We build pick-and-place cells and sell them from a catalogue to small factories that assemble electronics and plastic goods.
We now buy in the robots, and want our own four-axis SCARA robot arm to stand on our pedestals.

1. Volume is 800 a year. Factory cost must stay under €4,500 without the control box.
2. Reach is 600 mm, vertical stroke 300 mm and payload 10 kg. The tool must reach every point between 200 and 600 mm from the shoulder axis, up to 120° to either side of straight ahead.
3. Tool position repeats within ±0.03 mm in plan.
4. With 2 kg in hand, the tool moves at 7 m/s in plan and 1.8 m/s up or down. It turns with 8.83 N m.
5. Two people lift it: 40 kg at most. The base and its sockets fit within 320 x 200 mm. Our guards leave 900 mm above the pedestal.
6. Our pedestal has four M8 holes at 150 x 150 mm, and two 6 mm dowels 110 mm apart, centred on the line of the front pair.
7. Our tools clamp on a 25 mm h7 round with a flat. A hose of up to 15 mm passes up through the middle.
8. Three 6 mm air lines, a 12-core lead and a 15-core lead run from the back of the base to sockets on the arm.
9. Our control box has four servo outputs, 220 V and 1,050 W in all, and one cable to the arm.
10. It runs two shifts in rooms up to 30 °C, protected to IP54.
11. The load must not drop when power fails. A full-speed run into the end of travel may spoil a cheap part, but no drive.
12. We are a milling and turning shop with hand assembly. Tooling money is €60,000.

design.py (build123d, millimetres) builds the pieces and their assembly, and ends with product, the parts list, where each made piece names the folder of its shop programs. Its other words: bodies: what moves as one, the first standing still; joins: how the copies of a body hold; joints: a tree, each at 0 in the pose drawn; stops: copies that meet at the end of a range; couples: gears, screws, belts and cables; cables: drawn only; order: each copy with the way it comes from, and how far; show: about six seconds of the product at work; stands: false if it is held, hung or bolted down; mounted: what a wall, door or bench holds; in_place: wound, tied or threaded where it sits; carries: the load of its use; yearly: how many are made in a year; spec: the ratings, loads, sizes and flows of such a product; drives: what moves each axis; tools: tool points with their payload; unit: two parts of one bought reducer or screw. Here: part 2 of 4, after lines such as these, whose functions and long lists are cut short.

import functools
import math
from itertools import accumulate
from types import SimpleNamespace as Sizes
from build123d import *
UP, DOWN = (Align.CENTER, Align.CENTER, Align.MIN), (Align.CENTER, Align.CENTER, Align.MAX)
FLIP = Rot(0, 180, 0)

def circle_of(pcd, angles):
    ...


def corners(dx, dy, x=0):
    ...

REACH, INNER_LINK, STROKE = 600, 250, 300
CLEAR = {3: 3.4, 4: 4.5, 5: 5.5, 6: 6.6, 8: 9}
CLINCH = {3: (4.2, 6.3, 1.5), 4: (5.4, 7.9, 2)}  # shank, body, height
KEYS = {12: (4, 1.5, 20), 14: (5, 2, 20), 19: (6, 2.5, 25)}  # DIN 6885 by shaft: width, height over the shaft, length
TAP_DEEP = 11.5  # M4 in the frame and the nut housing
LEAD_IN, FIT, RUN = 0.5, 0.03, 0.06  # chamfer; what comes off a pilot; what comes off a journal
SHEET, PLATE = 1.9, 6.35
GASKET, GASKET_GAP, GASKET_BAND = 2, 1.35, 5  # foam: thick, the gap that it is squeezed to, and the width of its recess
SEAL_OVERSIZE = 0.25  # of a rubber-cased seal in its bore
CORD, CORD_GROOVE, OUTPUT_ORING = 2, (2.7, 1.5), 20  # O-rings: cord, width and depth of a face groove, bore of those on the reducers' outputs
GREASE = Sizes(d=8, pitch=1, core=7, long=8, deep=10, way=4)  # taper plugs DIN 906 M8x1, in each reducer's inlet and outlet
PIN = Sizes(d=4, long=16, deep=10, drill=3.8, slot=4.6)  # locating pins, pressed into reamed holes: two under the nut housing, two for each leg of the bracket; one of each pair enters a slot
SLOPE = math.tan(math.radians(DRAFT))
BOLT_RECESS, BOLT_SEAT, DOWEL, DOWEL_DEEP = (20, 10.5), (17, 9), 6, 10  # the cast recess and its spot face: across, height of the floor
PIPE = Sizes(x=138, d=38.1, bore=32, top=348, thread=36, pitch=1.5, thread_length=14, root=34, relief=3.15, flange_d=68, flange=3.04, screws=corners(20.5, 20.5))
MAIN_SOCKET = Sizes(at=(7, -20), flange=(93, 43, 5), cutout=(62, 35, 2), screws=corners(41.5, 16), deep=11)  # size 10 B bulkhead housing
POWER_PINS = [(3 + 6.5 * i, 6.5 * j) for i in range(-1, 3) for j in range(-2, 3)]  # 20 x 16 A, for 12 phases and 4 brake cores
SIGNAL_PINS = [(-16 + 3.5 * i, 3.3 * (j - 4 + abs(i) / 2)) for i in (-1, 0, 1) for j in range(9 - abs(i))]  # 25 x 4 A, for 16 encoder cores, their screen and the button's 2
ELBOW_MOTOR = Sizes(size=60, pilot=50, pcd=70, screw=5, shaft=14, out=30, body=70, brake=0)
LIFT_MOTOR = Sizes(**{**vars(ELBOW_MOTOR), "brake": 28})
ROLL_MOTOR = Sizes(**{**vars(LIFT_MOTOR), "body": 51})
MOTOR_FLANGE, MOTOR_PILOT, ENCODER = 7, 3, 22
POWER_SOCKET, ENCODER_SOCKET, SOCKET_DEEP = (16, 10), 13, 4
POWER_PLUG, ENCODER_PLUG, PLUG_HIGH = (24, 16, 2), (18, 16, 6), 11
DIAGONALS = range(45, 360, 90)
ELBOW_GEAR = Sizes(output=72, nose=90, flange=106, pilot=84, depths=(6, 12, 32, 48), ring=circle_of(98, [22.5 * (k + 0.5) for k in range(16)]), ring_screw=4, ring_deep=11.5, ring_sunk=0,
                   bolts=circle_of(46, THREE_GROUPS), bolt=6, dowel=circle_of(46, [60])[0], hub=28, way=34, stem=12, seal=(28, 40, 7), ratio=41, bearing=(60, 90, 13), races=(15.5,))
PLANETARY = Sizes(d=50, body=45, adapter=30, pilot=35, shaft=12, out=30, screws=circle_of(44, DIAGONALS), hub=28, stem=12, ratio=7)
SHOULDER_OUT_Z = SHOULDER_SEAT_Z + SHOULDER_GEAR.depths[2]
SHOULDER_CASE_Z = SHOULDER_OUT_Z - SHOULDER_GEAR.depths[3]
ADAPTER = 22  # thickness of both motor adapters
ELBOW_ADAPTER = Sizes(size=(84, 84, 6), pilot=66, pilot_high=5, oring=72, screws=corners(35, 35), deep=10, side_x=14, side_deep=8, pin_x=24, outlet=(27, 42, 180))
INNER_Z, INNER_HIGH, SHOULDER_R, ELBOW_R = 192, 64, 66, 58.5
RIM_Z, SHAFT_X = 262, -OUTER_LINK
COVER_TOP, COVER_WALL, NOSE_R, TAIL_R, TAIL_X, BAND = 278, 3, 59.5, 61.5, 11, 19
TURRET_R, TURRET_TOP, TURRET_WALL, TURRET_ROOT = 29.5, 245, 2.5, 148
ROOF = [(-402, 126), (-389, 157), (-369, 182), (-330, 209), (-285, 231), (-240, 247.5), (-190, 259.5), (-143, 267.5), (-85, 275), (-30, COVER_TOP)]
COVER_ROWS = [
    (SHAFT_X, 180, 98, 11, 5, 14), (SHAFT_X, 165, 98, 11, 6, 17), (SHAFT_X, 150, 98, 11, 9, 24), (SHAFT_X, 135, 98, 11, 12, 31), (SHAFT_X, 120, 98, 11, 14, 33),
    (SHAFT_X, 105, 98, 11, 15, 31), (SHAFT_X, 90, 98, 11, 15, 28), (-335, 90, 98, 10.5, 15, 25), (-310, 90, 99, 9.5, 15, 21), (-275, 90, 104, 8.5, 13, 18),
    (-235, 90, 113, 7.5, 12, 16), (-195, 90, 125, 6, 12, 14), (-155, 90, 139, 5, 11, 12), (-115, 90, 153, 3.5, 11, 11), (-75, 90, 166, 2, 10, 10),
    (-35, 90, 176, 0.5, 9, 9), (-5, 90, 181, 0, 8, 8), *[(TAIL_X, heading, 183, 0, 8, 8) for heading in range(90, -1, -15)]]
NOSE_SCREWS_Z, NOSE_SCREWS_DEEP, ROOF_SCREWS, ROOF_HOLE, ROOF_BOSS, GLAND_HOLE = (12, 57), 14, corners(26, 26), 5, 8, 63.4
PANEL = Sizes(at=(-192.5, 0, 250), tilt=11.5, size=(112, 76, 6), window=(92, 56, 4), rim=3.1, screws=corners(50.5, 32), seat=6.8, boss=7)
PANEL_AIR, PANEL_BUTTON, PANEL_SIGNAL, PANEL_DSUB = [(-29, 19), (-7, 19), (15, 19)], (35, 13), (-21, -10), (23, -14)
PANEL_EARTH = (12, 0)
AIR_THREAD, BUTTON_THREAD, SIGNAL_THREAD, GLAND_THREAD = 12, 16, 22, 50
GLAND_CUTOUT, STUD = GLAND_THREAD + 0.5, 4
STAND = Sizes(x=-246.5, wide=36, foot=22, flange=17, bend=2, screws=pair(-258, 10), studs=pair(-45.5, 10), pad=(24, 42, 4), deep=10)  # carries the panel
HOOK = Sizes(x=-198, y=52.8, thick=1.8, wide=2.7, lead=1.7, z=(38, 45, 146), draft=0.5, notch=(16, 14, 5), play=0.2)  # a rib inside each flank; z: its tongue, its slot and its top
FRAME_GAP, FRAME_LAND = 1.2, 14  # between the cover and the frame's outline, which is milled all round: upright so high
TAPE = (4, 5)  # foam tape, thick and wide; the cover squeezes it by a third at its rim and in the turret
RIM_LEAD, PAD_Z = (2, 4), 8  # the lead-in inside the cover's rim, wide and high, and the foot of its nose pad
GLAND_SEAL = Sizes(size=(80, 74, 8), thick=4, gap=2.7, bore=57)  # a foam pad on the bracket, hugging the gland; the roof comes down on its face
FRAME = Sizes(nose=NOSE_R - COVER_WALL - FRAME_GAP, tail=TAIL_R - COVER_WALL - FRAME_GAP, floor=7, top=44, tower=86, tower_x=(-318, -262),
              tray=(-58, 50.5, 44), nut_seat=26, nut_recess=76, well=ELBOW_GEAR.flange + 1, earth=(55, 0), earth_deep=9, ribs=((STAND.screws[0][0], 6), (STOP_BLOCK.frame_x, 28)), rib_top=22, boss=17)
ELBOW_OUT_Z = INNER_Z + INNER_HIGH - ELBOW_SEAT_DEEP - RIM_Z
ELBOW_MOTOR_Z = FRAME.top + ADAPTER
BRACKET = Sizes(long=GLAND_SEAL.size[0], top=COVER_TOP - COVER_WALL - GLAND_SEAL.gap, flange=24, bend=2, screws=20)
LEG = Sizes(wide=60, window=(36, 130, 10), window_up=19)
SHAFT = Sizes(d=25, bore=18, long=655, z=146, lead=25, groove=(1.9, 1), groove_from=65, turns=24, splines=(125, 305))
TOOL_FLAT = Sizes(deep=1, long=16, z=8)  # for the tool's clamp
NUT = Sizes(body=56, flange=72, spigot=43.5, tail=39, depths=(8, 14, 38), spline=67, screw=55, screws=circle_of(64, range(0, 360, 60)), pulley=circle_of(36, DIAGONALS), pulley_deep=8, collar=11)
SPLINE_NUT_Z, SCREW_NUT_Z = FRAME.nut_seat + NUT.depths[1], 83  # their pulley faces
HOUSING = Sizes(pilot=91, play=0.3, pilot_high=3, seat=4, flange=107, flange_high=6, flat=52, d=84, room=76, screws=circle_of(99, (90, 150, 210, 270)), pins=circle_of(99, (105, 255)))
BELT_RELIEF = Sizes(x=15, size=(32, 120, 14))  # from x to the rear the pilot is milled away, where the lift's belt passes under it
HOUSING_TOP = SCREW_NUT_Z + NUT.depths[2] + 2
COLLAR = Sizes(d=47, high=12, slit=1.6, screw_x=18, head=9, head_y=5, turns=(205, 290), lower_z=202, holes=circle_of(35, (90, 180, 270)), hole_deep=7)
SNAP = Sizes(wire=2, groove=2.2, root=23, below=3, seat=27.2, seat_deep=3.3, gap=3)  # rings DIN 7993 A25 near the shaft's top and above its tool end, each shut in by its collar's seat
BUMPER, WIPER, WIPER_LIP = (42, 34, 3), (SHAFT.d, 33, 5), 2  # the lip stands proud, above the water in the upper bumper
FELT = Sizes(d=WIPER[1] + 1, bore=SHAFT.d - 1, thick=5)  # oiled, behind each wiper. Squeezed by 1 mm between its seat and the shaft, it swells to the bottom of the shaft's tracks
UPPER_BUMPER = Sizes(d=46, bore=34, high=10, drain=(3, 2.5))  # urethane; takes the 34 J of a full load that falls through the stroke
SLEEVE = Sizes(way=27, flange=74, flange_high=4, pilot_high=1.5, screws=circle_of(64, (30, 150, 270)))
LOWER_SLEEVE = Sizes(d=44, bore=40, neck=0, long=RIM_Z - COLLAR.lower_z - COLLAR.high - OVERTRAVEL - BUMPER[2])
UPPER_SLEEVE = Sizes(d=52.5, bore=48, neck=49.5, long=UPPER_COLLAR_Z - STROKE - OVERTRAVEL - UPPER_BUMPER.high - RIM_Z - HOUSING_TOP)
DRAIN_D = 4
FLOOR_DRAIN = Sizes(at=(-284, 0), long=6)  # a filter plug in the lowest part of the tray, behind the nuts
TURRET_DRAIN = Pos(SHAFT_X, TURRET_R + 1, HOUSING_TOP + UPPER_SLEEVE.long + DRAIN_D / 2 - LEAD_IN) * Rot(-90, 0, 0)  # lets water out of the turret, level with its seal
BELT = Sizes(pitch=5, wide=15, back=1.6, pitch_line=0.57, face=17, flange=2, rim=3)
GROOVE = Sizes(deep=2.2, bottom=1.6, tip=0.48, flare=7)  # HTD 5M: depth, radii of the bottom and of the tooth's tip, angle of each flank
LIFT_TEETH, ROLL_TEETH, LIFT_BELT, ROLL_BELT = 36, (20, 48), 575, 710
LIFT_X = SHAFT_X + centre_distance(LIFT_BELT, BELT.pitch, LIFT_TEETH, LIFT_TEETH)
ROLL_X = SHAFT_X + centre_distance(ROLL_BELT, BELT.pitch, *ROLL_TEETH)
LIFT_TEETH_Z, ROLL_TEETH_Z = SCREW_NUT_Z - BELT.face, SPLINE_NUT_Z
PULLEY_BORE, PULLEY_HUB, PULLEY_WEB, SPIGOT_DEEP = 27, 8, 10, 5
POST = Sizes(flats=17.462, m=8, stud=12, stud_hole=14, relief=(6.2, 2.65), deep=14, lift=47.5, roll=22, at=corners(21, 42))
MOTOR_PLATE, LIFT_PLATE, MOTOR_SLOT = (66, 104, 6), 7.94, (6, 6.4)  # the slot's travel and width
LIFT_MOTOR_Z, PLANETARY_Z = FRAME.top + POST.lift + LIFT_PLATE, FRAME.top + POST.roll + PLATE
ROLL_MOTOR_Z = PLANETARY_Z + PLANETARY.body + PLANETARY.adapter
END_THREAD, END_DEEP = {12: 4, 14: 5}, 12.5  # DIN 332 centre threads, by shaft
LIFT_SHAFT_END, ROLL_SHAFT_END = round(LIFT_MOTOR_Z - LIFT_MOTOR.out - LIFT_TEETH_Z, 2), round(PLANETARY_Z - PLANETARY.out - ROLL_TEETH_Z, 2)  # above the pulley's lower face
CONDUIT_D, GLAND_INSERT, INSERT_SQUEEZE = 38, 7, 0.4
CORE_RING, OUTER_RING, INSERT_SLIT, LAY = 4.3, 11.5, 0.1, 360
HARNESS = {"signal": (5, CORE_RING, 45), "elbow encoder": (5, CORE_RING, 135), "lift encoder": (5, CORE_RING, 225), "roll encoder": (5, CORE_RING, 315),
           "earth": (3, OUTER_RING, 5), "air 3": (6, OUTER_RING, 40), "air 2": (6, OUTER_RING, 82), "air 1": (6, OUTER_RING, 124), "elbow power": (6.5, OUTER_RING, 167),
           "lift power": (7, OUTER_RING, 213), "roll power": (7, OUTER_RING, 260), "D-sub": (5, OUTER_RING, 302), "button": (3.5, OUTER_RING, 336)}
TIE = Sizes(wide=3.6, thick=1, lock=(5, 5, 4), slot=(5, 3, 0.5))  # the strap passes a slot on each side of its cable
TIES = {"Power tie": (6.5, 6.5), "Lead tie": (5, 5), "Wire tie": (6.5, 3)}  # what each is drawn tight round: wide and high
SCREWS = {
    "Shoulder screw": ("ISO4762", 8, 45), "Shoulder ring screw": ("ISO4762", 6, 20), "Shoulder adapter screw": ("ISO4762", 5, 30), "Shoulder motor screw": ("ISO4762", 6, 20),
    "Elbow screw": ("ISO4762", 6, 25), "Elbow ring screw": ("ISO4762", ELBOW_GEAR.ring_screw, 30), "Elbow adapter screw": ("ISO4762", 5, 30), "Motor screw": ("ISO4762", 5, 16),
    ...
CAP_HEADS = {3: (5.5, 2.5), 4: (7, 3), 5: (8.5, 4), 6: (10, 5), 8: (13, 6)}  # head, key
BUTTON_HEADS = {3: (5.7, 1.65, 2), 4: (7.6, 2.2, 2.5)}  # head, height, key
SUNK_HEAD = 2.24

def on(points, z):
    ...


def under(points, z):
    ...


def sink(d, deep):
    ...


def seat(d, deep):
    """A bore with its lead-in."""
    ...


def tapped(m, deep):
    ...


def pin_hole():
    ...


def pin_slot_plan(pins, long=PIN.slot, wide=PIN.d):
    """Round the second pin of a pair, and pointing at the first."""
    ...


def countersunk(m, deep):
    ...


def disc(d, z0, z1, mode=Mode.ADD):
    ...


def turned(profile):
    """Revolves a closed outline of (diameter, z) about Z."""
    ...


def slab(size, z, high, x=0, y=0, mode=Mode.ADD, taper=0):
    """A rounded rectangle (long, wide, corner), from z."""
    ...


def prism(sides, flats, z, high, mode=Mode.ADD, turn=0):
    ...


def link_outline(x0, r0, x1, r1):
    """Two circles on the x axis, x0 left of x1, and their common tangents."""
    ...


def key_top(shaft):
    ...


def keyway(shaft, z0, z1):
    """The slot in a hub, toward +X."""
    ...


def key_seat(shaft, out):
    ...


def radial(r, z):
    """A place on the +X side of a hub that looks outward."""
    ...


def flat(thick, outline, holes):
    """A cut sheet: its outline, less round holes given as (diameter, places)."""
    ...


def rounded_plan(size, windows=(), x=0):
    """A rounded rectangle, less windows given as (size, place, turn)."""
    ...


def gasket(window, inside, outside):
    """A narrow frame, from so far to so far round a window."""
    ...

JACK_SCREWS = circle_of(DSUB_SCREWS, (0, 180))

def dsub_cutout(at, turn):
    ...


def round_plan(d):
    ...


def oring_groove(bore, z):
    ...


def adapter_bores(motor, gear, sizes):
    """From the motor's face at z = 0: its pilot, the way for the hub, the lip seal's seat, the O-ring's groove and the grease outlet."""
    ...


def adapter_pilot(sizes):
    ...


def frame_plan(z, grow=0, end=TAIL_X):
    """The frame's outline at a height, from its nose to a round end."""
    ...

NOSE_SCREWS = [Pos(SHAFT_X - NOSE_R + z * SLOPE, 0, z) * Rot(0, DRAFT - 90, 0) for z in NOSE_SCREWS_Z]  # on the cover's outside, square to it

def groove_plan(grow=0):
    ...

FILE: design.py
def adapter_sides(dx):
    return [Pos(x, y, ADAPTER / 2) * Rot(-math.copysign(90, y), 0, 0) for x, y in corners(dx, ELBOW_ADAPTER.size[1] / 2)]


ADAPTER_SIDE_SCREWS, ADAPTER_PINS = adapter_sides(ELBOW_ADAPTER.side_x), adapter_sides(ELBOW_ADAPTER.pin_x)


def make_elbow_adapter():
    with BuildPart() as adapter:
        slab(ELBOW_ADAPTER.size, 0, ADAPTER)
        turned([(0, ADAPTER), *adapter_pilot(ELBOW_ADAPTER), (0, ADAPTER + ELBOW_ADAPTER.pilot_high)])
        adapter_bores(ELBOW_MOTOR, ELBOW_GEAR, ELBOW_ADAPTER)
        with Locations(ADAPTER_SIDE_SCREWS):
            tapped(4, ELBOW_ADAPTER.side_deep)
        with Locations(ADAPTER_PINS):
            pin_hole()
    return adapter.part


HOUSING_PILOT, HOUSING_HIGH, HOUSING_DECK = HOUSING.pilot - HOUSING.play, HOUSING_TOP - FRAME.tower, SCREW_NUT_Z + NUT.depths[1] - FRAME.tower
HOUSING_BELOW = [(HOUSING.room, -HOUSING.pilot_high), (HOUSING_PILOT - 2 * LEAD_IN, -HOUSING.pilot_high), (HOUSING_PILOT, LEAD_IN - HOUSING.pilot_high), (HOUSING_PILOT, 0), (HOUSING.flange, 0)]
HOUSING_ABOVE = [(HOUSING.d - 2 * LEAD_IN, HOUSING_HIGH), (HOUSING.d, HOUSING_HIGH - LEAD_IN), (HOUSING.d, HOUSING.flange_high), (HOUSING.flange, HOUSING.flange_high)]


def housing_flat_plan():
    """Keeps the flange clear of the cover's nose pad."""
    return rounded_plan((30, 60, 8), x=-HOUSING.flat - 15)


def belt_relief_plan():
    return rounded_plan(BELT_RELIEF.size, x=BELT_RELIEF.x + BELT_RELIEF.size[0] / 2)


def make_nut_housing():
    with BuildPart() as housing:
        turned([*HOUSING_BELOW, *HOUSING_ABOVE[::-1], (0, HOUSING_HIGH), (0, HOUSING_DECK), (HOUSING.room, HOUSING_DECK)])
        with Locations(Pos(0, 0, HOUSING_HIGH), *under([(0, 0)], HOUSING_DECK)):
            seat(NUT.body, HOUSING_HIGH - HOUSING_DECK)
        extrude(housing_flat_plan(), HOUSING.flange_high, mode=Mode.SUBTRACT)
        extrude(belt_relief_plan(), -HOUSING.pilot_high, mode=Mode.SUBTRACT)
        with Locations(on(HOUSING.screws, HOUSING.flange_high)):
            sink(CLEAR[4], HOUSING.flange_high)
        with Locations(on(HOUSING.pins[:1], HOUSING.flange_high)):
            sink(PIN.d, HOUSING.flange_high)
        extrude(pin_slot_plan(HOUSING.pins), HOUSING.flange_high, mode=Mode.SUBTRACT)
        with Locations(*under(NUT.screws, HOUSING_DECK), *on(SLEEVE.screws, HOUSING_HIGH)):
            tapped(4, TAP_DEEP)
    return housing.part


SLEEVE_PILOT = [(NUT.body - FIT - 2 * LEAD_IN, -SLEEVE.pilot_high), (NUT.body - FIT, LEAD_IN - SLEEVE.pilot_high), (NUT.body - FIT, 0), (SLEEVE.flange, 0)]
SEALS_DEEP, NECK_LONG = WIPER[2] + FELT.thick, TAPE[1] + LEAD_IN
SLEEVE_END = SEALS_DEEP + 3


def sleeve_tube(sizes):
    """Its outside, from the end to the flange. The turret's tape lies on a neck, and bears on its shoulder as the cover goes on."""
    d, long = sizes.neck or sizes.d, sizes.long
    shoulder = [(d, long - NECK_LONG), (sizes.d, long - NECK_LONG)] if sizes.neck else []
    return [(d - 2 * LEAD_IN, long), (d, long - LEAD_IN), *shoulder, (sizes.d, SLEEVE.flange_high)]


def sleeve(sizes):
    """Shields a nut's tail; its end holds a bumper, a wiper for the shaft's round and a felt ring for its tracks."""
    bore, long = sizes.bore, sizes.long
    with BuildPart() as tube:
        turned([(bore, -SLEEVE.pilot_high), *SLEEVE_PILOT, (SLEEVE.flange, SLEEVE.flange_high), *sleeve_tube(sizes)[::-1],
                (SLEEVE.way, long), (SLEEVE.way, long - SLEEVE_END), (bore, long - SLEEVE_END)])
        with Locations((0, 0, long)):
            seat(WIPER[1], SEALS_DEEP)
        with Locations(on(SLEEVE.screws, SLEEVE.flange_high)):
            sink(CLEAR[4], SLEEVE.flange_high)
    return tube.part


def make_lower_sleeve():
    return sleeve(LOWER_SLEEVE)


def make_upper_sleeve():
    return sleeve(UPPER_SLEEVE)


def make_felt_ring():
    return make_ring(FELT.d, FELT.bore, FELT.thick)


def make_bumper():
    return flat(BUMPER[2], round_plan(BUMPER[0]), [(BUMPER[1], [(0, 0)])])


BUMPER_DRAIN = radial(UPPER_BUMPER.d / 2, UPPER_BUMPER.drain[1])


def make_upper_bumper():
    with BuildPart() as bumper:
        disc(UPPER_BUMPER.d, 0, UPPER_BUMPER.high)
        disc(UPPER_BUMPER.bore, 0, UPPER_BUMPER.high, Mode.SUBTRACT)
        with Locations(BUMPER_DRAIN):
            sink(UPPER_BUMPER.drain[0], UPPER_BUMPER.d / 2)
    return bumper.part


SNAP_CONE = (SNAP.seat - SHAFT.d) / 2
COLLAR_SCREW = Pos(COLLAR.screw_x, COLLAR.head_y, COLLAR.high / 2) * Rot(-90, 0, 0)


def collar_notch():
    """The room for the screw's head, open to the rim."""
    with BuildSketch() as plan:
        with Locations((COLLAR.head / 2, 0)):
            SlotCenterToCenter(COLLAR.head, COLLAR.head)
    return plan.sketch


def make_stop_collar():
    d, high = COLLAR.d, COLLAR.high
    with BuildPart() as collar:
        turned([(0, 0), (d - 2 * LEAD_IN, 0), (d, LEAD_IN), (d, high - LEAD_IN), (d - 2 * LEAD_IN, high), (0, high)])
        with Locations(FLIP):
            seat(SHAFT.d, high)
        with Locations((0, 0, high)):
            sink(SNAP.seat, SNAP.seat_deep)
        with Locations((0, 0, high - SNAP.seat_deep)):
            Cone(SHAFT.d / 2, SNAP.seat / 2, SNAP_CONE, align=DOWN, mode=Mode.SUBTRACT)
        with Locations(on(COLLAR.holes, high)):
            tapped(4, COLLAR.hole_deep)
        Box(d, COLLAR.slit, high, align=(Align.MIN, Align.CENTER, Align.MIN), mode=Mode.SUBTRACT)
        with Locations(COLLAR_SCREW):
            sink(CLEAR[5], COLLAR.head_y)
            sink(5, d)
        extrude(COLLAR_SCREW * collar_notch(), d, mode=Mode.SUBTRACT)
    return collar.part


def tip_d(teeth):
    return round(teeth * BELT.pitch / math.pi - 2 * BELT.pitch_line, 2)


def flange_d(teeth):
    return round(tip_d(teeth) + 2 * BELT.rim)


def groove_path(teeth):
    """One pitch of a pulley, clockwise from tooth to tooth past the groove on +X: its start, and each end with its radius (negative turns clockwise, 0 is straight)."""
    tips = tip_d(teeth) / 2
    along, across = (Vector(*p) for p in circle_of(2, (GROOVE.flare, GROOVE.flare + 90)))
    low = Vector(tips - GROOVE.deep + GROOVE.bottom, 0) + across * GROOVE.bottom
    high = low + along * (math.sqrt((tips - GROOVE.tip) ** 2 - (low.dot(across) + GROOVE.tip) ** 2) - low.dot(along))
    top, land = (high + across * GROOVE.tip).normalized() * tips, Vector(*circle_of(2 * tips, [180 / teeth])[0])
    other = lambda p: Vector(p.X, -p.Y)
    return land, [(top, -tips), (high, -GROOVE.tip), (low, 0), (other(low), GROOVE.bottom), (other(high), 0), (other(top), -GROOVE.tip), (other(land), -tips)]


def grooves(teeth):
    """Leaves the teeth standing from z = 0 over the face."""
    start, moves = groove_path(teeth)
    with BuildLine(mode=Mode.PRIVATE) as pitch:
        for (a, _), (b, radius) in zip([(start, 0), *moves], moves):
            RadiusArc(a, b, -radius) if radius else Line(a, b)
    with BuildSketch() as plan:
        Circle(flange_d(teeth))
        make_face([edge.rotate(Axis.Z, 360 * k / teeth) for k in range(teeth) for edge in pitch.edges()], mode=Mode.SUBTRACT)
    extrude(plan.sketch, BELT.face, mode=Mode.SUBTRACT)


# Each pulley has its flange under z = 0 and its teeth above. The nuts' pulleys stand flange down; the motors' hang flange up, and a second flange is screwed on below.
ROLL_NUT_HUB, LIFT_NUT_HUB, ROLL_NUT_DISH = 52, 49, 62
MOTOR_PULLEY_Z = -BELT.flange - PULLEY_HUB
SET_SCREW_Z = MOTOR_PULLEY_Z + PULLEY_HUB / 2


def pulley_outline(teeth):
    return [(flange_d(teeth), -BELT.flange), (flange_d(teeth), BELT.face)]


def make_roll_nut_pulley():
    with BuildPart() as pulley:
        turned([(PULLEY_BORE, -SPIGOT_DEEP), (ROLL_NUT_HUB, -SPIGOT_DEEP), (ROLL_NUT_HUB, -BELT.flange), *pulley_outline(ROLL_TEETH[1]), (ROLL_NUT_DISH, BELT.face), (ROLL_NUT_DISH, PULLEY_WEB), (PULLEY_BORE, PULLEY_WEB)])
        with Locations(under([(0, 0)], -SPIGOT_DEEP)):
            seat(NUT.spigot, SPIGOT_DEEP)
        grooves(ROLL_TEETH[1])
        with Locations(on(NUT.pulley, PULLEY_WEB)):
            sink(CLEAR[5], PULLEY_WEB)
    return pulley.part


def make_lift_nut_pulley():
    top = BELT.face + SPIGOT_DEEP
    with BuildPart() as pulley:
        turned([(PULLEY_BORE, -BELT.flange), *pulley_outline(LIFT_TEETH), (LIFT_NUT_HUB, BELT.face), (LIFT_NUT_HUB, top), (PULLEY_BORE, top)])
        with Locations((0, 0, top)):
            seat(NUT.spigot, SPIGOT_DEEP)
        grooves(LIFT_TEETH)
        with Locations(on(NUT.pulley, BELT.face)):
            sink(CLEAR[5], BELT.face + BELT.flange)
    return pulley.part


def hub_d(shaft):
    return 2 * shaft + 2


def motor_pulley(teeth, shaft):
    with BuildPart() as pulley:
        turned([(0, MOTOR_PULLEY_Z), (hub_d(shaft), MOTOR_PULLEY_Z), (hub_d(shaft), -BELT.flange), *pulley_outline(teeth), (0, BELT.face)])
        with Locations(under([(0, 0)], MOTOR_PULLEY_Z)):
            seat(shaft, BELT.face - MOTOR_PULLEY_Z)
        keyway(shaft, MOTOR_PULLEY_Z, BELT.face)
        grooves(teeth)
        with Locations(radial(hub_d(shaft) / 2, SET_SCREW_Z)):
            sink(4, hub_d(shaft) / 2)
    return pulley.part


def make_lift_motor_pulley():
    return motor_pulley(LIFT_TEETH, LIFT_MOTOR.shaft)


def make_roll_motor_pulley():
    return motor_pulley(ROLL_TEETH[0], PLANETARY.shaft)


def pulley_flange(teeth, shaft, boss):
    """Guides the belt from below and keeps the pulley on: its boss enters the pulley's bore, and is screwed tight to the shaft's end."""
    d = shaft - FIT
    with BuildPart() as flange:
        turned([(0, -BELT.flange), (flange_d(teeth), -BELT.flange), (flange_d(teeth), 0), (d, 0), (d, boss - LEAD_IN), (d - 2 * LEAD_IN, boss), (0, boss)])
        with Locations(under([(0, 0)], -BELT.flange)):
            countersunk(END_THREAD[shaft], BELT.flange + boss)
    return flange.part


def make_lift_pulley_flange():
    return pulley_flange(LIFT_TEETH, LIFT_MOTOR.shaft, LIFT_SHAFT_END)


def make_roll_pulley_flange():
    return pulley_flange(ROLL_TEETH[0], PLANETARY.shaft, ROLL_SHAFT_END)


def post(high):
    root, wide = POST.relief
    with BuildPart() as pillar:
        with BuildSketch():
            RegularPolygon(POST.flats / 2, 6, major_radius=False)
        extrude(amount=high)
        turned([(0, 0), (root, 0), (root, -wide), (POST.m, -wide), (POST.m, (POST.m - root) / 2 - POST.stud), (root, -POST.stud), (0, -POST.stud)])
        with Locations((0, 0, high)):
            tapped(5, POST.deep)
    return pillar.part


def make_lift_post():
    return post(POST.lift)


def make_roll_post():
    return post(POST.roll)


def motor_plate(thick, pilot, holes):
    """Slides on its four slots to tension the belt."""
    with BuildSketch() as plan:
        RectangleRounded(*MOTOR_PLATE)
        with Locations(POST.at):
            SlotCenterToCenter(*MOTOR_SLOT, mode=Mode.SUBTRACT)
    return flat(thick, plan.sketch, [(pilot + 0.3, [(0, 0)]), *holes])


def make_lift_plate():
    return motor_plate(LIFT_PLATE, LIFT_MOTOR.pilot, [(LIFT_MOTOR.screw, circle_of(LIFT_MOTOR.pcd, DIAGONALS))])


def make_roll_plate():
    return motor_plate(PLATE, PLANETARY.pilot, [(CLEAR[4], PLANETARY.screws)])


BRACKET_HALF = ELBOW_ADAPTER.size[1] / 2
BRACKET_SCREW_DROP = 16
BRACKET_SCREWS = [Pos(x, y, -BRACKET_SCREW_DROP) * Rot(-math.copysign(90, y), 0, 0) for x, y in corners(BRACKET.screws, BRACKET_HALF)]
LEG_FOOT, LEG_TOP = FRAME.top + 2, BRACKET.top - 6
LEG_Z = (LEG_FOOT + LEG_TOP) / 2
LEG_SCREWS, LEG_PINS = ([(x, FRAME.top + ADAPTER / 2 - LEG_Z) for x in (-dx, dx)] for dx in (ELBOW_ADAPTER.side_x, ELBOW_ADAPTER.pin_x))
LEG_TOP_SCREWS = [(x, BRACKET.top - BRACKET_SCREW_DROP - LEG_Z) for x in (-BRACKET.screws, BRACKET.screws)]
ARM_EARTH = Pos(0, -BRACKET_HALF, -BRACKET_SCREW_DROP) * Rot(-90, 0, 0)


def make_conduit_bracket():
    """A channel, open below, with its top face at z = 0."""
    with BuildPart() as bracket:
        with BuildSketch(Plane.YZ):
            for inset, mode in ((0, Mode.ADD), (SHEET, Mode.SUBTRACT)):
                with Locations((0, -inset)):
                    RectangleRounded(2 * (BRACKET_HALF - inset), 4 * BRACKET.flange, BRACKET.bend + SHEET - inset, align=(Align.CENTER, Align.MAX), mode=mode)
            Rectangle(4 * BRACKET_HALF, 2 * BRACKET.flange, mode=Mode.INTERSECT)
        extrude(amount=BRACKET.long / 2, both=True)
        sink(GLAND_CUTOUT, SHEET)
        with Locations(*on(ROOF_SCREWS, 0), *BRACKET_SCREWS):
            sink(CLINCH[4][0], SHEET)
        with Locations(ARM_EARTH * FLIP):
            sink(STUD, SHEET)
    return bracket.part


def make_gland_seal():
    return flat(GLAND_SEAL.thick, rounded_plan(GLAND_SEAL.size), [(GLAND_SEAL.bore, [(0, 0)]), (ROOF_BOSS + 0.4, ROOF_SCREWS)])


def make_bracket_leg():
    """Carries the conduit's pull, or a knock on its gland, down to the elbow's adapter. Two pins locate its foot, and two countersunk screws centre the bracket on its top."""
    with BuildPart() as leg:
        add(flat(PLATE, rounded_plan((LEG.wide, LEG_TOP - LEG_FOOT, 4), [(LEG.window, (0, LEG.window_up), 0)]), [(CLEAR[4], LEG_SCREWS), (PIN.d, LEG_PINS[:1])]))
        extrude(pin_slot_plan(LEG_PINS), PLATE, mode=Mode.SUBTRACT)
        with Locations(on(LEG_TOP_SCREWS, PLATE)):
            countersunk(4, PLATE)
    return leg.part


ON_PANEL = Pos(*PANEL.at) * Rot(0, -PANEL.tilt, 0)  # the underside of the window's rim
PANEL_SEAT = ON_PANEL * Pos(0, 0, -GASKET_GAP)  # the ends of the four bosses, on which the panel is screwed tight


def make_user_panel():
    return flat(SHEET, rounded_plan(PANEL.size, dsub_cutout(PANEL_DSUB, 0)),
                [(CLINCH[3][0], PANEL.screws), (AIR_THREAD + 0.3, PANEL_AIR), (BUTTON_THREAD + 0.3, [PANEL_BUTTON]), (SIGNAL_THREAD + 0.3, [PANEL_SIGNAL]), (STUD, [PANEL_EARTH, *STAND.studs])])


def make_panel_gasket():
    return gasket(PANEL.window, 0, PANEL.rim)


PANEL_BACK = PANEL_SEAT * Pos(0, 0, -SHEET)
STAND_TOP = PANEL_BACK.position.Z + (STAND.x - PANEL_BACK.position.X) * math.tan(math.radians(PANEL.tilt))  # where its front meets the panel's back


def make_panel_stand():
    """A Z that stands between the belts' runs and holds the panel, so that no line hangs on the cover."""
    x, foot, slope, behind = STAND.x, FRAME.rib_top, Vector(*circle_of(2, [PANEL.tilt])[0]), SHEET * math.tan(math.radians(45 - PANEL.tilt / 2))
    corner, end = Vector(x, STAND_TOP), Vector(x, STAND_TOP) + slope * STAND.flange
    inside, outside = [Vector(x, foot + SHEET), corner + (SHEET, -behind)], [Vector(x + SHEET, foot), corner]
    with BuildPart() as stand:
        with BuildSketch(Plane.XZ):
            Polygon((x - STAND.foot, foot), outside[0], inside[1], end + Vector(slope.Y, -slope.X) * SHEET, end, corner, inside[0], (x - STAND.foot, foot + SHEET), align=None)
            for points, radius in ((inside, STAND.bend), (outside, STAND.bend + SHEET)):
                fillet([vertices().sort_by_distance(p)[0] for p in points], radius)
        extrude(amount=STAND.wide / 2, both=True)
        with Locations(*on(STAND.screws, foot + SHEET), *[PANEL_BACK * place for place in on(STAND.studs, 0)]):
            sink(CLEAR[4], SHEET)
    return stand.part


# Cover

def half_width(x, z):
    return NOSE_R + (TAIL_R - NOSE_R) * (x - SHAFT_X) / (TAIL_X - SHAFT_X) - SLOPE * z


@functools.cache
def roof_line(wall=0):
    line = Edge.make_spline([(x, 0, z) for x, z in ROOF], [(0.3, 0, 0.95), (1, 0, 0)], scale=False)
    if not wall:
        return line
    return Edge.make_spline([line @ (k / 24) - (line % (k / 24)).cross(Vector(0, 1, 0)) * wall for k in range(25)], [line % 0, line % 1], scale=False)


def roof_z(x):
    return COVER_TOP if x >= ROOF[-1][0] else roof_line().intersect(Plane.YZ.offset(x))[0].Z


def skin(rows, first, last):
    """A solid that is symmetric about XZ. Each row is a profile from foot to top, curved from its point first to last; the rows run from the front round to the back."""
    run = [0, *accumulate((b[0] - a[0]).length for a, b in zip(rows, rows[1:]))]
    rails = []
    for points in zip(*rows):
        ways = [(0, (points[1] - points[0]).length / run[1], 0), (0, -(points[-1] - points[-2]).length / (run[-1] - run[-2]), 0)]
        rails.append(Edge.make_spline(list(points), ways, parameters=run, scale=False))
    strips = ((rails[:first + 1], True), (rails[first:last + 1], False), (rails[last:], True))
    flank = [face for part, ruled in strips for face in Shell.make_loft([Wire([rail]) for rail in part], ruled).faces()]
    ends = [Face(Wire([rail, rail.mirror(Plane.XZ)])) for rail in (rails[0], rails[-1])]
    return Solid(Shell([*flank, *(face.mirror(Plane.XZ) for face in flank), *ends])).fix()

def cover_flank(wall):
    rows = []
    for x, heading, band, step, wide, high in COVER_ROWS:
        c, s = circle_of(2, [heading])[0]
        at = lambda z, inset: Vector(x + (half_width(x, z) - inset) * c, (half_width(x, z) - inset) * s, z)
        foot, drop = roof_z(at(200, step + wide).X) - high, wall * step / BAND / 2
        row = [at(-bool(wall), wall), at(band - drop, wall), at(band + BAND - drop, step + wall)]
        for t in map(math.radians, (3, 25, 47, 69)):
            row.append(at(foot + (1.15 * high - wall) * math.sin(t), step + wall + (1.75 * wide - wall) * (1 - math.cos(t))))
        rows.append([*row, Vector(row[-1].X, row[-1].Y, COVER_TOP + 20)])
    return skin(rows, 3, 6)


def turret():
    """The open tube round the shaft; its blend into the roof grows toward the back."""
    rows = []
    for c, s in circle_of(2, range(180, -1, -15)):
        at = lambda z, out: Vector(SHAFT_X + (r := TURRET_R + out + SLOPE * (TURRET_TOP - z)) * c, r * s, z)
        blend, foot = 2 + 2 * (1 + c) ** 2, roof_z(SHAFT_X + (TURRET_R + 1) * c) - 3 * s * s
        flare = [at(foot + blend * (1.3 - 1.5 * math.sin(t)) - 2 * math.sin(t), blend * (1 - math.cos(t))) for t in map(math.radians, (75, 50, 25, 0))]
        rows.append([Vector(flare[0].X, flare[0].Y, TURRET_ROOT), *flare, at(TURRET_TOP, 0)])
    return skin(rows, 1, 4)


def panel_prism(size, grow, high, taper):
    """Stands upright, as the mould draws, over a rounded rectangle of the sloping panel; it starts high above the panel's middle and runs down to the panel's plane."""
    long, wide, corner = size
    with BuildPart() as block:
        slab((long * math.cos(math.radians(PANEL.tilt)) + 2 * grow, wide + 2 * grow, corner + grow), PANEL.at[2] + high, -2 * high, PANEL.at[0], taper=taper)
        split(bisect_by=Plane(ON_PANEL), keep=Keep.TOP)
    return block.part


PANEL_HEADS = [ON_PANEL * Pos(x, y, PANEL.seat) for x, y in PANEL.screws]


@functools.cache
def cover_body(wall=0):
    """The cover's outside, or with a wall the room under it."""
    with BuildPart() as body:
        with BuildSketch(Plane.XZ):
            with BuildLine():
                arch = Plane.XZ.to_local_coords(roof_line(wall))
                add(arch)
                Polyline(arch @ 1, (100, COVER_TOP - wall), (100, -10), (-450, -10), (-450, (arch @ 0).Y), arch @ 0)
            make_face()
        extrude(amount=80, both=True)
        add(cover_flank(wall), mode=Mode.INTERSECT)
        if wall:
            with Locations((SHAFT_X, 0, TURRET_TOP)):
                Cone(TURRET_R - TURRET_WALL + SLOPE * (TURRET_TOP - TURRET_ROOT), TURRET_R - TURRET_WALL, TURRET_TOP - TURRET_ROOT, align=DOWN)
        else:
            add(turret())
    return body.part


@functools.cache
def cover_outside():
    """All that the mould's cavity forms: the skin, the panel's window and the seats of its screws."""
    with BuildPart() as outside:
        add(cover_body())
        add(panel_prism(PANEL.window, 0.8, 30, 1.5), mode=Mode.SUBTRACT)
        with Locations(PANEL_HEADS):
            Cone(3.2, 4.4, 4, align=UP, mode=Mode.SUBTRACT)
    return outside.part


def hook():
    """A rib that grows up to the flank's band. Its tongue reaches down behind the frame's rail, and holds the rim against the seal's push."""
    tongue, slot, top = HOOK.z
    with BuildPart() as rib:
        with BuildSketch(Plane.XY.offset(tongue)):
            with Locations((HOOK.x, HOOK.y - HOOK.wide)):
                Rectangle(HOOK.thick, TAIL_R - HOOK.y + HOOK.wide, align=(Align.CENTER, Align.MIN))
        extrude(amount=top - tongue, taper=-HOOK.draft)
        with BuildSketch(Plane.YZ.offset(HOOK.x)):
            Polygon((HOOK.y - HOOK.lead, tongue), (2 * TAIL_R, tongue), (2 * TAIL_R, slot), (HOOK.y, slot), (HOOK.y - (slot - tongue) * SLOPE, tongue + HOOK.lead), align=None)
        extrude(amount=HOOK.thick, both=True, mode=Mode.SUBTRACT)
    return rib.part


@functools.cache
def cover_room():
    """All that the core forms: the room with the rim's lead-in, less the window's rim with its bosses, the roof's bosses, the flanks' hooks, and the pad that rests on the frame's nose."""
    with BuildPart() as room:
        add(cover_body(COVER_WALL))
        wide, high = RIM_LEAD
        extrude(Pos(0, 0, -high / 4) * frame_plan(0, FRAME_GAP + 1.25 * wide), 2 * high, taper=math.degrees(math.atan(wide / high)))
        add(panel_prism(PANEL.window, PANEL.rim + 0.5, 30, 1), mode=Mode.SUBTRACT)
        with BuildPart(mode=Mode.SUBTRACT):
            with Locations([Pos((ON_PANEL * Pos(x, y, 3)).position.X, y, PANEL.at[2]) for x, y in PANEL.screws]):
                Cone(PANEL.boss / 2 - 0.5, PANEL.boss / 2 + 0.5, 60)
            split(bisect_by=Plane(PANEL_SEAT), keep=Keep.TOP)
        with Locations(on(ROOF_SCREWS, BRACKET.top)):
            Cone(ROOF_BOSS / 2, ROOF_BOSS / 2 + 0.2, COVER_WALL + 1, align=UP, mode=Mode.SUBTRACT)
        add([hook(), hook().mirror(Plane.XZ)], mode=Mode.SUBTRACT)
        with BuildPart(mode=Mode.SUBTRACT):
            high = NOSE_SCREWS_Z[1] + 50
            with BuildSketch(Plane.YZ.offset(SHAFT_X - NOSE_R)):
                Polygon((-4, PAD_Z), (4, PAD_Z), (6, high), (-6, high), align=None)
            extrude(amount=15)
            with Locations((SHAFT_X, 0, 0)):
                Cone(FRAME.nose, FRAME.nose - high * SLOPE, high, align=UP, mode=Mode.SUBTRACT)
    return room.part


def make_cover():
    with BuildPart() as cover:
        add(cover_outside())
        add(cover_room(), mode=Mode.SUBTRACT)
        with Locations((0, 0, COVER_TOP + 1)):
            sink(GLAND_HOLE, 10)
        with Locations(on(ROOF_SCREWS, COVER_TOP + 1)):
            sink(ROOF_HOLE, 10)
        with Locations([place * Pos(0, 0, 1) for place in NOSE_SCREWS]):
            sink(CLEAR[4], 10)
        with Locations([place * Pos(0, 0, 1) for place in PANEL_HEADS]):
            sink(CLEAR[3], 10)
        with Locations(TURRET_DRAIN):
            sink(DRAIN_D, 10)
    return cover.part


# Bought pieces

def make_key(shaft):
    """Lies along Z in the +X side of its shaft."""
    wide, _, long = KEYS[shaft]
    with BuildPart() as key:
        with BuildSketch(Plane.YZ.offset(key_top(shaft) - wide)):
            SlotOverall(long, wide, rotation=90)
        extrude(amount=wide)
    return key.part


def motor_section(motor):
    """The square body, its corners relieved for the flange screws."""
    with BuildSketch() as plan:
        Rectangle(motor.size, motor.size)
        with Locations(circle_of(motor.pcd + 17, DIAGONALS)):
            RectangleRounded(12 + 2 * motor.screw + 2, 12 + 2 * motor.screw + 2, motor.screw + 1, mode=Mode.SUBTRACT)
    return plan.sketch


def socket_place(motor, z):
    return Pos(0, -motor.size / 2 - SOCKET_DEEP, z) * Rot(90, 0, 0)


def plug_places(motor):
    """Power first, then encoder."""
    return socket_place(motor, 12 - motor.body), socket_place(motor, -motor.body - motor.brake - ENCODER / 2)


def power_plan(grow=0):
    with BuildSketch() as plan:
        Rectangle(POWER_SOCKET[0] + grow, POWER_SOCKET[1] + grow)
        chamfer(vertices().group_by(Axis.X)[0].sort_by(Axis.Y)[0], 3)
    return plan.sketch


def encoder_plan(grow=0):
    """Round, and keyed by a flat."""
    with BuildSketch() as plan:
        Circle((ENCODER_SOCKET + grow) / 2)
        with Locations(((ENCODER_SOCKET + grow) / 2 - 1.5, 0)):
            Rectangle(ENCODER_SOCKET, 2 * ENCODER_SOCKET, align=(Align.MIN, Align.CENTER), mode=Mode.SUBTRACT)
    return plan.sketch


def socket(place, plan):
    extrude(place * plan(grow=5), SOCKET_DEEP, dir=-Plane(place).z_dir)
    extrude(place * plan(), SOCKET_DEEP, dir=-Plane(place).z_dir, mode=Mode.SUBTRACT)


def make_motor_stator(motor):
    """Flange face at z = 0, shaft toward +Z."""
    with BuildPart() as stator:
        extrude(motor_section(motor), motor.body, dir=(0, 0, -1))
        slab((motor.size, motor.size, 6), -MOTOR_FLANGE, MOTOR_FLANGE)
        turned([(0, 0), (motor.pilot - FIT, 0), (motor.pilot - FIT, MOTOR_PILOT - LEAD_IN), (motor.pilot - FIT - 2 * LEAD_IN, MOTOR_PILOT), (0, MOTOR_PILOT)])
        disc(motor.shaft + RUN, -motor.body, MOTOR_PILOT, Mode.SUBTRACT)
        disc(motor.size * 0.55 + 1, 9.95 - motor.body, -11.95, Mode.SUBTRACT)
        with Locations(on(circle_of(motor.pcd, DIAGONALS), 0)):
            sink(CLEAR[motor.screw], MOTOR_FLANGE)
        socket(plug_places(motor)[0], power_plan)
    return stator.part


def make_motor_rotor(motor, end_thread=False):
    d = motor.shaft - 0.01
    with BuildPart() as rotor:
        turned([(0, -motor.body - motor.brake - 10), (d, -motor.body - motor.brake - 10), (d, motor.out - LEAD_IN), (d - 2 * LEAD_IN, motor.out), (0, motor.out)])
        disc(motor.size * 0.55, 10 - motor.body, -12)
        key_seat(motor.shaft, motor.out)
        if end_thread:
            with Locations((0, 0, motor.out)):
                tapped(END_THREAD[motor.shaft], END_DEEP)
    return rotor.part


def make_motor_brake(motor):
    with BuildPart() as brake:
        with BuildSketch(Plane.XY.offset(-motor.body)):
            add(motor_section(motor))
            Circle(motor.shaft / 2 + 0.5, mode=Mode.SUBTRACT)
        extrude(amount=-motor.brake)
    return brake.part


def make_motor_encoder(motor):
    z = -motor.body - motor.brake
    with BuildPart() as encoder:
        with BuildSketch(Plane.XY.offset(z)):
            add(motor_section(motor))
        extrude(amount=-ENCODER)
        disc(motor.shaft + 1, z - 11, z, Mode.SUBTRACT)
        socket(plug_places(motor)[1], encoder_plan)
    return encoder.part


PLUG_EXIT = (-POWER_PLUG[0] / 2 - 6, 0, PLUG_HIGH / 2)


def make_plug(size, plan, nozzle):
    with BuildPart() as plug:
        slab(size, 0, PLUG_HIGH)
        extrude(plan(grow=0.04), SOCKET_DEEP, dir=(0, 0, -1))
        with Locations(Pos(*PLUG_EXIT) * Rot(0, 90, 0)):
            Cylinder(nozzle / 2, -PLUG_EXIT[0], align=UP)
    return plug.part


def make_coupling(size):
    """A plug latched in its receptacle, along Z."""
    wide, thick, long = size
    with BuildPart() as coupling:
        slab((wide, thick, 1), -long / 2, 0.6 * long)
        slab((wide - 2, thick - 1.5, 1), 0, long / 2)
        with Locations((wide / 2, 0, long / 8)):
            Box(3, thick / 2, long / 2)
    return coupling.part


def main_bearings(gear, output=Location()):
    """The place of each main bearing's upper face."""
    return [output * Pos(0, 0, -depth) for depth in gear.races]


def make_reducer_case(gear, tapped_behind=None):
    """The output face lies at z = 0 and the motor toward -Z."""
    nose, front, back, end = (-depth for depth in gear.depths)
    (inside, outside, wide), pilot, upper = gear.bearing, gear.pilot - FIT, -gear.races[0]
    with BuildPart() as case:
        turned([(gear.output, nose), (gear.nose, nose), (gear.nose, front), (gear.flange, front), (gear.flange, back), (pilot, back), (pilot, end + LEAD_IN), (pilot - 2 * LEAD_IN, end),
                (gear.output - 12, end), (gear.output - 12, end + 4), (inside + 6, end + 4), (inside + 6, upper), (gear.output, upper)])
        with Locations(main_bearings(gear)):
            sink(outside, wide)
        with Locations(on(gear.ring, front)):
            sink(CLEAR[gear.ring_screw], front - back)
            if gear.ring_sunk:
                sink(CAP_HEADS[gear.ring_screw][0] + 0.5, gear.ring_sunk)
        if tapped_behind:
            with Locations(under(tapped_behind, end)):
                sink(5, 11)
    return case.part


def make_main_bearing(gear):
    inside, outside, wide = gear.bearing
    with BuildPart() as bearing:
        disc(outside, -wide, 0)
        disc(inside + RUN, -wide, 0, Mode.SUBTRACT)
    return bearing.part


def make_reducer_output(gear):
    (inside, _, wide), d, end = gear.bearing, gear.output - FIT, 4 - gear.depths[3]
    front, upper, lower = 1.5 - gear.races[0], -gear.races[0] - wide, end + 10
    with BuildPart() as output:
        turned([(gear.stem + 2, 0), (d - 2 * LEAD_IN, 0), (d, -LEAD_IN), (d, front), (inside, front), (inside, upper - 0.05), (inside + 4, upper - 0.05),
                (inside + 4, lower + 0.05), (inside, lower + 0.05), (inside, end), (gear.hub + 2, end), (gear.hub + 2, end + 14), (gear.stem + 2, end + 14)])
        with Locations(on(gear.bolts, 0)):
            sink(gear.bolt, 2 * gear.bolt + 1)
        with Locations(gear.dowel):
            sink(DOWEL, 8)
        oring_groove(OUTPUT_ORING, 0)
    return output.part


HUB_SCREW_Z = 13


def make_input_gear(gear, motor, reach):
    """Keyed on the motor's shaft, whose flange is at z = 0; its pinion stands at reach."""
    start, end = MOTOR_PILOT + 1, motor.out + 2
    with BuildPart() as hub:
        turned([(0, start), (gear.hub, start), (gear.hub, end - 1), (gear.hub - 2, end), (gear.stem - 3, end), (gear.stem - 3, reach - 10), (gear.stem, reach - 10), (gear.stem, reach), (0, reach)])
        with Locations(under([(0, 0)], start)):
            seat(motor.shaft, motor.out - start)
        keyway(motor.shaft, start, motor.out)
        with Locations(radial(gear.hub / 2, HUB_SCREW_Z)):
            sink(4, gear.hub / 2)
    return hub.part


def make_planetary_case():
    """Output face at z = 0, shaft toward +Z."""
    back = -PLANETARY.body - PLANETARY.adapter
    with BuildPart() as case:
        disc(PLANETARY.d, -PLANETARY.body, 0)
        disc(PLANETARY.pilot, 0, 4)
        slab((ROLL_MOTOR.size, ROLL_MOTOR.size, 6), back, PLANETARY.adapter)
        disc(PLANETARY.shaft + RUN, -15, 4, Mode.SUBTRACT)
        disc(36, -39, -14.95, Mode.SUBTRACT)
        disc(PLANETARY.hub + 2, back, -39, Mode.SUBTRACT)
        with Locations(under([(0, 0)], back)):
            seat(ROLL_MOTOR.pilot, MOTOR_PILOT + 0.5)
        with Locations(on(PLANETARY.screws, 0)):
            sink(4, 10)
        with Locations(under(circle_of(ROLL_MOTOR.pcd, DIAGONALS), back)):
            sink(5, 12)
    return case.part


def make_planetary_output():
    d = PLANETARY.shaft - 0.01
    with BuildPart() as output:
        turned([(0, PLANETARY.out), (d - 2 * LEAD_IN, PLANETARY.out), (d, PLANETARY.out - LEAD_IN), (d, -15), (35, -15), (35, -38.95), (PLANETARY.stem + 2, -38.95), (PLANETARY.stem + 2, -20), (0, -20)])
        key_seat(PLANETARY.shaft, PLANETARY.out)
        with Locations((0, 0, PLANETARY.out)):
            tapped(END_THREAD[PLANETARY.shaft], END_DEEP)
    return output.part


def make_shaft():
    """Hollow; the tool end is 25 h7. Its right-hand ball track starts above the lower snap ring and runs out at the top, and its two spline tracks at both ends, so that the nuts can be run on."""
    r, (ball, deep) = SHAFT.d / 2, SHAFT.groove
    with BuildPart() as track:
        path = Edge.make_helix(SHAFT.lead, SHAFT.lead, r + ball - deep)
        with BuildSketch(Plane(path @ 0, z_dir=path % 0)):
            Circle(ball)
        sweep(path=path, is_frenet=True)
    with BuildPart() as shaft:
        turned([(SHAFT.bore, 0), (SHAFT.d - 2 * LEAD_IN, 0), (SHAFT.d, LEAD_IN), (SHAFT.d, SHAFT.long - LEAD_IN), (SHAFT.d - 2 * LEAD_IN, SHAFT.long), (SHAFT.bore, SHAFT.long)])
        for k in range(SHAFT.turns):
            add(Pos(0, 0, SHAFT.groove_from + k * SHAFT.lead) * Rot(0, 0, 180) * track.part, mode=Mode.SUBTRACT, clean=False)
        with Locations(on(circle_of(2 * (r + ball - 0.6), SHAFT.splines), SHAFT.long)):
            sink(2 * ball, SHAFT.long)
        with Locations((0, 0, COLLAR.lower_z - SHAFT.z + SNAP.below), (0, 0, SHAFT.long - SNAP.below)):
            Torus((SNAP.root + SNAP.groove) / 2, SNAP.groove / 2, mode=Mode.SUBTRACT)
        with Locations((r - TOOL_FLAT.deep, 0, TOOL_FLAT.z)):
            Box(r, SHAFT.d, TOOL_FLAT.long, align=(Align.MIN, Align.CENTER, Align.MIN), mode=Mode.SUBTRACT)
    return shaft.part


def make_snap_ring():
    with BuildPart() as ring:
        Torus((SNAP.root + SNAP.wire) / 2, SNAP.wire / 2)
        Box(SHAFT.d, SNAP.gap, 2 * SNAP.wire, align=(Align.MIN, Align.CENTER, Align.CENTER), mode=Mode.SUBTRACT)
    return ring.part


def nut_races(grow):
    return [p for z in (-16, -30) for p in ((NUT.spigot + grow, z + grow), (48 + grow, z + grow), (48 + grow, z - 5 - grow), (NUT.spigot + grow, z - 5 - grow))]


def make_nut(long, splines=()):
    """The turning part of a nut, its pulley face at z = 0."""
    d, ball = NUT.spigot - FIT, SHAFT.groove[0]
    with BuildPart() as nut:
        turned([(SHAFT.d + RUN, 0), (d - 2 * LEAD_IN, 0), (d, -LEAD_IN), *[(a - FIT, z) for a, z in nut_races(0)], (d, -NUT.depths[2]), (NUT.tail, -NUT.depths[2]), (NUT.tail, -long), (SHAFT.d + RUN, -long)])
        if splines:
            with Locations(on(circle_of(SHAFT.d + 2 * (ball - 0.6), splines), -NUT.collar)):
                Cylinder(ball - RUN / 2, long - NUT.collar - 5, align=DOWN)
        with Locations(on(NUT.pulley, 0)):
            sink(5, NUT.pulley_deep)
    return nut.part


def make_nut_bearing():
    top, face, end = (-depth for depth in NUT.depths)
    d = NUT.body - FIT
    with BuildPart() as ring:
        turned([(NUT.spigot + 0.05, end), (d - 2 * LEAD_IN, end), (d, end + LEAD_IN), (d, face), (NUT.flange, face), (NUT.flange, top), (NUT.spigot + 0.05, top), *nut_races(0.05)])
        with Locations(on(NUT.screws, top)):
            sink(CLEAR[4], top - face)
    return ring.part


def make_belt(span, front, rear):
    """Lies on the tips of a pulley of front teeth at the origin and one of rear teeth at x = span; its teeth are drawn on the free runs."""
    a, b = tip_d(front) / 2, tip_d(rear) / 2
    c = (a - b) / span
    s = math.sqrt(1 - c * c)
    free = [k * BELT.pitch for k in range(4, int(span * s / BELT.pitch) - 2)]
    with BuildPart() as belt:
        with BuildSketch():
            add(link_outline(0, a + BELT.back, span, b + BELT.back))
            add(link_outline(0, a, span, b), mode=Mode.SUBTRACT)
            with Locations([((a - 0.2) * c + t * s, side * ((a - 0.2) * s - t * c)) for t in free for side in (-1, 1)]):
                Circle(1.5)
        extrude(amount=BELT.wide)
    return belt.part


def make_lip_seal(shaft, outside, wide):
    with BuildPart() as seal:
        turned([(outside + SEAL_OVERSIZE, 0), (outside + SEAL_OVERSIZE, wide), (outside - 3, wide), (outside - 3, 1.5), (shaft + 2.5, 1.5), (shaft + 2.5, wide - 1), (shaft, wide - 1), (shaft, 0)])
    return seal.part


def make_wiper():
    shaft, outside, wide = WIPER
    with BuildPart() as wiper:
        turned([(outside + SEAL_OVERSIZE, 0), (outside + SEAL_OVERSIZE, wide), (shaft + 5, wide), (shaft + 1, wide + WIPER_LIP), (shaft, wide + WIPER_LIP), (shaft, wide), (shaft + 2, wide - 2), (shaft + 2, 0)])
    return wiper.part


def make_oring(bore, cord=CORD):
    with BuildPart() as ring:
        Torus((bore + cord) / 2, cord / 2)
    return ring.part


def make_grease_plug():
    """Seals on its taper thread, which is drawn straight"""
    with BuildPart() as plug:
        turned([(0, 0), (GREASE.d, 0), (GREASE.d, LEAD_IN - GREASE.long), (GREASE.core, -GREASE.long), (0, -GREASE.long)])
        prism(6, 4, 0, -4, Mode.SUBTRACT)
    return plug.part


def make_drain_plug():
    """Its bore is shut by a sintered disc, which lets water and air out and keeps dust off."""
    with BuildPart() as plug:
        prism(6, 12, 0, 3.5)
        disc(GREASE.d, -FLOOR_DRAIN.long, 0)
        disc(DRAIN_D, -FLOOR_DRAIN.long, 1.5, Mode.SUBTRACT)
    return plug.part


def make_pipe_gland():
    """Screws onto the standpipe, and grips and seals the conduit. The lines slide through it."""
    with BuildPart() as gland:
        prism(8, 52, 0, 8)
        prism(12, 53, 11, 24)
        turned([(0, 8), (48, 8), (48, 35), (53, 35), (44, 42), (0, 42)])
        disc(PIPE.thread, 0, PIPE.thread_length + 1, Mode.SUBTRACT)
        disc(PIPE.bore, 0, 30, Mode.SUBTRACT)
        disc(CONDUIT_D + 0.2, 22, 42, Mode.SUBTRACT)
    return gland.part


GLAND_COLLAR = 58


def make_arm_gland():
    """Its socket swivels, so that the conduit can lean toward the shoulder at any angle of the elbow."""
    with BuildPart() as gland:
        turned([(0, -12), (GLAND_THREAD, -12), (GLAND_THREAD, 0), (GLAND_COLLAR, 0), (GLAND_COLLAR, 11), (54, 11), (54, 38), (57, 38), (57, 46), (53, 50), (0, 50)])
        prism(8, 56, 11, 9, turn=22.5)
        prism(8, 56, 21, 17)
        with Locations((0, 0, 38)), PolarLocations(29, 4, 35):
            Box(5, 20, 6, align=UP, mode=Mode.SUBTRACT)  # the cap's release slots
        disc(PIPE.bore, -12, 0, Mode.SUBTRACT)
        disc(42, 0, 50, Mode.SUBTRACT)
        disc(50, 24, 50, Mode.SUBTRACT)
    return gland.part


def in_bundle(line):
    _, radius, angle = HARNESS[line]
    return circle_of(2 * radius, [angle])[0]


def make_gland_insert():
    """Seals the arm's gland, and grips each line against pull and twist. Every hole is slit to the rim, so that it is wrapped round the finished harness."""
    d = PIPE.bore + 2 * INSERT_SQUEEZE
    with BuildPart() as insert:
        with BuildSketch():
            Circle(d / 2)
            for line, (across, radius, angle) in HARNESS.items():
                with Locations(Pos(*in_bundle(line)) * Rot(0, 0, angle)):
                    Circle(across / 2, mode=Mode.SUBTRACT)
                    Rectangle(OUTER_RING - CORE_RING if radius == CORE_RING else d, INSERT_SLIT, align=(Align.MIN, Align.CENTER), mode=Mode.SUBTRACT)
        extrude(amount=GLAND_INSERT)
    return insert.part


def make_cover_seal():
    """Foam tape all round the frame's groove."""
    return flat(TAPE[1], groove_plan(TAPE[0]) - groove_plan(), [])


def make_turret_seal():
    return make_ring(UPPER_SLEEVE.neck + 2 * TAPE[0], UPPER_SLEEVE.neck, TAPE[1])


def make_panel_nut(thread, flats, high, sides=6):
    with BuildPart() as nut:
        prism(sides, flats, 0, high)
        disc(thread, 0, high, Mode.SUBTRACT)
    return nut.part


AIR_PORT, AIR_ELBOW_Z = 12, -14


def make_air_fitting(elbow):
    """Bulkhead push-in fitting for 6 mm tube, from behind a sheet whose face is at z = 0."""
    with BuildPart() as fitting:
        turned([(0, 15), (11, 15), (11, 13.5), (8.5, 13.5), (8.5, 12), (10.5, 12), (10.5, 8), (AIR_THREAD, 8), (AIR_THREAD, -SHEET), (11, -SHEET), (11, AIR_ELBOW_Z - 5.5 * elbow), (0, AIR_ELBOW_Z - 5.5 * elbow)])
        prism(6, 15, -SHEET, -4)
        if elbow:
            with Locations(radial(AIR_PORT, AIR_ELBOW_Z)):
                Cylinder(5, AIR_PORT, align=DOWN)
                sink(6, AIR_PORT)
        disc(6, AIR_ELBOW_Z, 15, Mode.SUBTRACT)
    return fitting.part


SIGNAL_DEEP, BUTTON_DEEP, DSUB_DEEP = 14, 20, 10


def make_signal_socket():
    """Twelve pins, under a screwed dust cap."""
    with BuildPart() as socket_:
        slab((30, 30, 9), 0, 6)
        turned([(0, 6), (25, 6), (25, 8.5), (22.5, 10), (0, 10)])
        disc(SIGNAL_THREAD, -9, 0)
        disc(16, -SIGNAL_DEEP, 0)
    return socket_.part


def make_brake_button():
    with BuildPart() as button:
        turned([(0, -BUTTON_DEEP), (14, -BUTTON_DEEP), (14, -10), (BUTTON_THREAD, -10), (BUTTON_THREAD, 0), (19, 0), (19, 7), (17.5, 7.5), (17.5, 10.5), (15.5, 11.5), (0, 11.5)])
    return button.part


def make_dsub_socket():
    with BuildPart() as dsub:
        slab((39.2, 12.5, 1.5), 0, 1)
        with BuildSketch():
            Trapezoid(25.5, 8, 80)
            fillet(vertices(), 2)
        extrude(amount=6.5)
        slab((27.5, 10.7, 2), 0, -DSUB_DEEP)
        with Locations(on(JACK_SCREWS, 1)):
            sink(3.1, 1)
        with Locations([(2.77 * (k - (n - 1) / 2), y, 6.5) for n, y in ((8, -1.42), (7, 1.42)) for k in range(n)]):
            sink(1.1, 4)
    return dsub.part


def make_jack_screw():
    with BuildPart() as jack:
        prism(6, 4.8, 0, 6)
        disc(3, -6, 0)
        disc(2.5, 2, 6, Mode.SUBTRACT)
    return jack.part


def make_main_socket():
    """Takes the one cable from the control box. Power and signals have a module each, with a screen between; earth runs by the frame. It has the pins, so that the cable's live end is shrouded."""
    with BuildPart() as housing:
        slab(MAIN_SOCKET.flange, 0, 4)
        slab((73, 43, 5), 4, 24)
        slab((66, 36, 3), 14, 14, mode=Mode.SUBTRACT)
        slab((60, 33, 2), -MAIN_SOCKET.deep, MAIN_SOCKET.deep + 15)
        slab((1.5, 33, 0.5), 15, 12, x=-8.5)
        for d, pins in ((2.5, POWER_PINS), (1, SIGNAL_PINS)):
            with Locations(on(pins, 15)):
                Cylinder(d / 2, 8, align=UP)
        with Locations([Pos(x, y, 20) * Rot(90, 0, 0) for x, y in corners(22, 23)]):
            Cylinder(2.5, 5)
        with Locations(on(MAIN_SOCKET.screws, 4)):
            sink(CLEAR[4], 4)
    return housing.part


LUG_EXIT, LUG = (9, 0, 9), 0.8


def make_earth_lug():
    with BuildPart() as lug:
        disc(8, 0, LUG)
        Box(LUG_EXIT[0], 4, LUG, align=(Align.MIN, Align.CENTER, Align.MIN))
        with Locations(LUG_EXIT):
            Cylinder(2.4, LUG_EXIT[2], align=DOWN)
        disc(4.3, 0, LUG, Mode.SUBTRACT)
    return lug.part


def make_cable_tie(name):
    """Closed round a cable along X and round the sheet under it, its tail cut off."""
    wide, high = TIES[name]
    with BuildSketch() as held:
        with Locations((0, -SHEET)):
            Rectangle(wide, SHEET + high, align=(Align.CENTER, Align.MIN))
        fillet(vertices().group_by(Axis.Y)[-1], 0.45 * high)
    with BuildPart() as tie:
        with BuildSketch(Plane.YZ):
            offset(held.sketch, TIE.thick)
            add(held.sketch, mode=Mode.SUBTRACT)
        extrude(amount=TIE.wide / 2, both=True)
        with Locations((0, 0, high)):
            Box(*TIE.lock, align=UP)
    return tie.part


def make_stud():
    with BuildPart() as stud:
        turned([(0, 0), (STUD, 0), (STUD, 9.5), (3.1, 10), (0, 10)])
    return stud.part


def make_lock_nut():
    with BuildPart() as nut:
        prism(6, 7, 0, 3.2)
        turned([(0, 3.2), (6.6, 3.2), (5.6, 5), (0, 5)])
        disc(STUD, 0, 5, Mode.SUBTRACT)
    return nut.part


def make_pin(d, long):
    with BuildPart() as pin:
        turned([(0, 0), (d * 0.8, 0), (d, d / 10), (d, long - d / 10), (d * 0.8, long), (0, long)])
    return pin.part


def make_ring(outside, inside, high):
    return flat(high, round_plan(outside), [(inside, [(0, 0)])])


def make_clinch_nut(m):
    shank, body, high = CLINCH[m]
    with BuildPart() as nut:
        turned([(m, -0.9), (shank, -0.9), (shank, 0), (body, 0), (body, high), (m, high)])
    return nut.part


@functools.cache
def make_screw(name):
    standard, m, long = SCREWS[name]
    tip = [(m, m * 0.12 - long), (m * 0.76, -long), (0, -long)]
    with BuildPart() as screw:
        if standard == "ISO4762":
            head, key = CAP_HEADS[m]
            turned([(0, m), (head * 0.9, m), (head, m * 0.9), (head, 0), (m, 0), *tip])
            prism(6, key, m, -0.55 * m, Mode.SUBTRACT)
        elif standard == "ISO7380":
            head, high, key = BUTTON_HEADS[m]
            turned([(0, high), (head * 0.45, high), (head * 0.72, high * 0.75), (head * 0.91, high * 0.4), (head, high * 0.15), (head, 0), (m, 0), *tip])
            prism(6, key, high, -0.6 * high, Mode.SUBTRACT)
        elif standard == "ISO10642":
            turned([(0, 0), (SUNK_HEAD * m, 0), (m, (1 - SUNK_HEAD) * m / 2), *tip])
            prism(6, m * 0.65, 0, -0.44 * m, Mode.SUBTRACT)
        else:
            turned([(0, 0), (m, 0), *tip])
            prism(6, m / 2, 0, -0.39 * long, Mode.SUBTRACT)
    return screw.part


# Places

INNER, ARM = Pos(0, 0, INNER_Z), Pos(-INNER_LINK, 0, RIM_Z)
NOSE = ARM * Pos(SHAFT_X, 0, 0)
SHOULDER_OUT, ELBOW_OUT = Pos(0, 0, SHOULDER_OUT_Z), ARM * Pos(0, 0, ELBOW_OUT_Z) * FLIP
SHOULDER_FLANGE, ELBOW_FLANGE = Pos(0, 0, SHOULDER_CASE_Z - ADAPTER), ARM * Pos(0, 0, ELBOW_MOTOR_Z) * FLIP
SHOULDER_DRIVE, ELBOW_DRIVE = SHOULDER_FLANGE * Rot(0, 0, 90), ELBOW_FLANGE * Rot(0, 0, -90)
LIFT_DRIVE, ROLL_DRIVE = ARM * Pos(LIFT_X, 0, LIFT_MOTOR_Z) * FLIP, ARM * Pos(ROLL_X, 0, ROLL_MOTOR_Z) * FLIP
GEARBOX = ARM * Pos(ROLL_X, 0, PLANETARY_Z) * FLIP
LIFT_PULLEY, ROLL_PULLEY = ARM * Pos(LIFT_X, 0, LIFT_TEETH_Z + BELT.face) * FLIP, ARM * Pos(ROLL_X, 0, ROLL_TEETH_Z + BELT.face) * FLIP
SPLINE_NUT, SCREW_NUT = NOSE * Pos(0, 0, SPLINE_NUT_Z), NOSE * Pos(0, 0, SCREW_NUT_Z) * FLIP
SLEEVES = [(NOSE * FLIP, LOWER_SLEEVE.long), (NOSE * Pos(0, 0, HOUSING_TOP), UPPER_SLEEVE.long)]
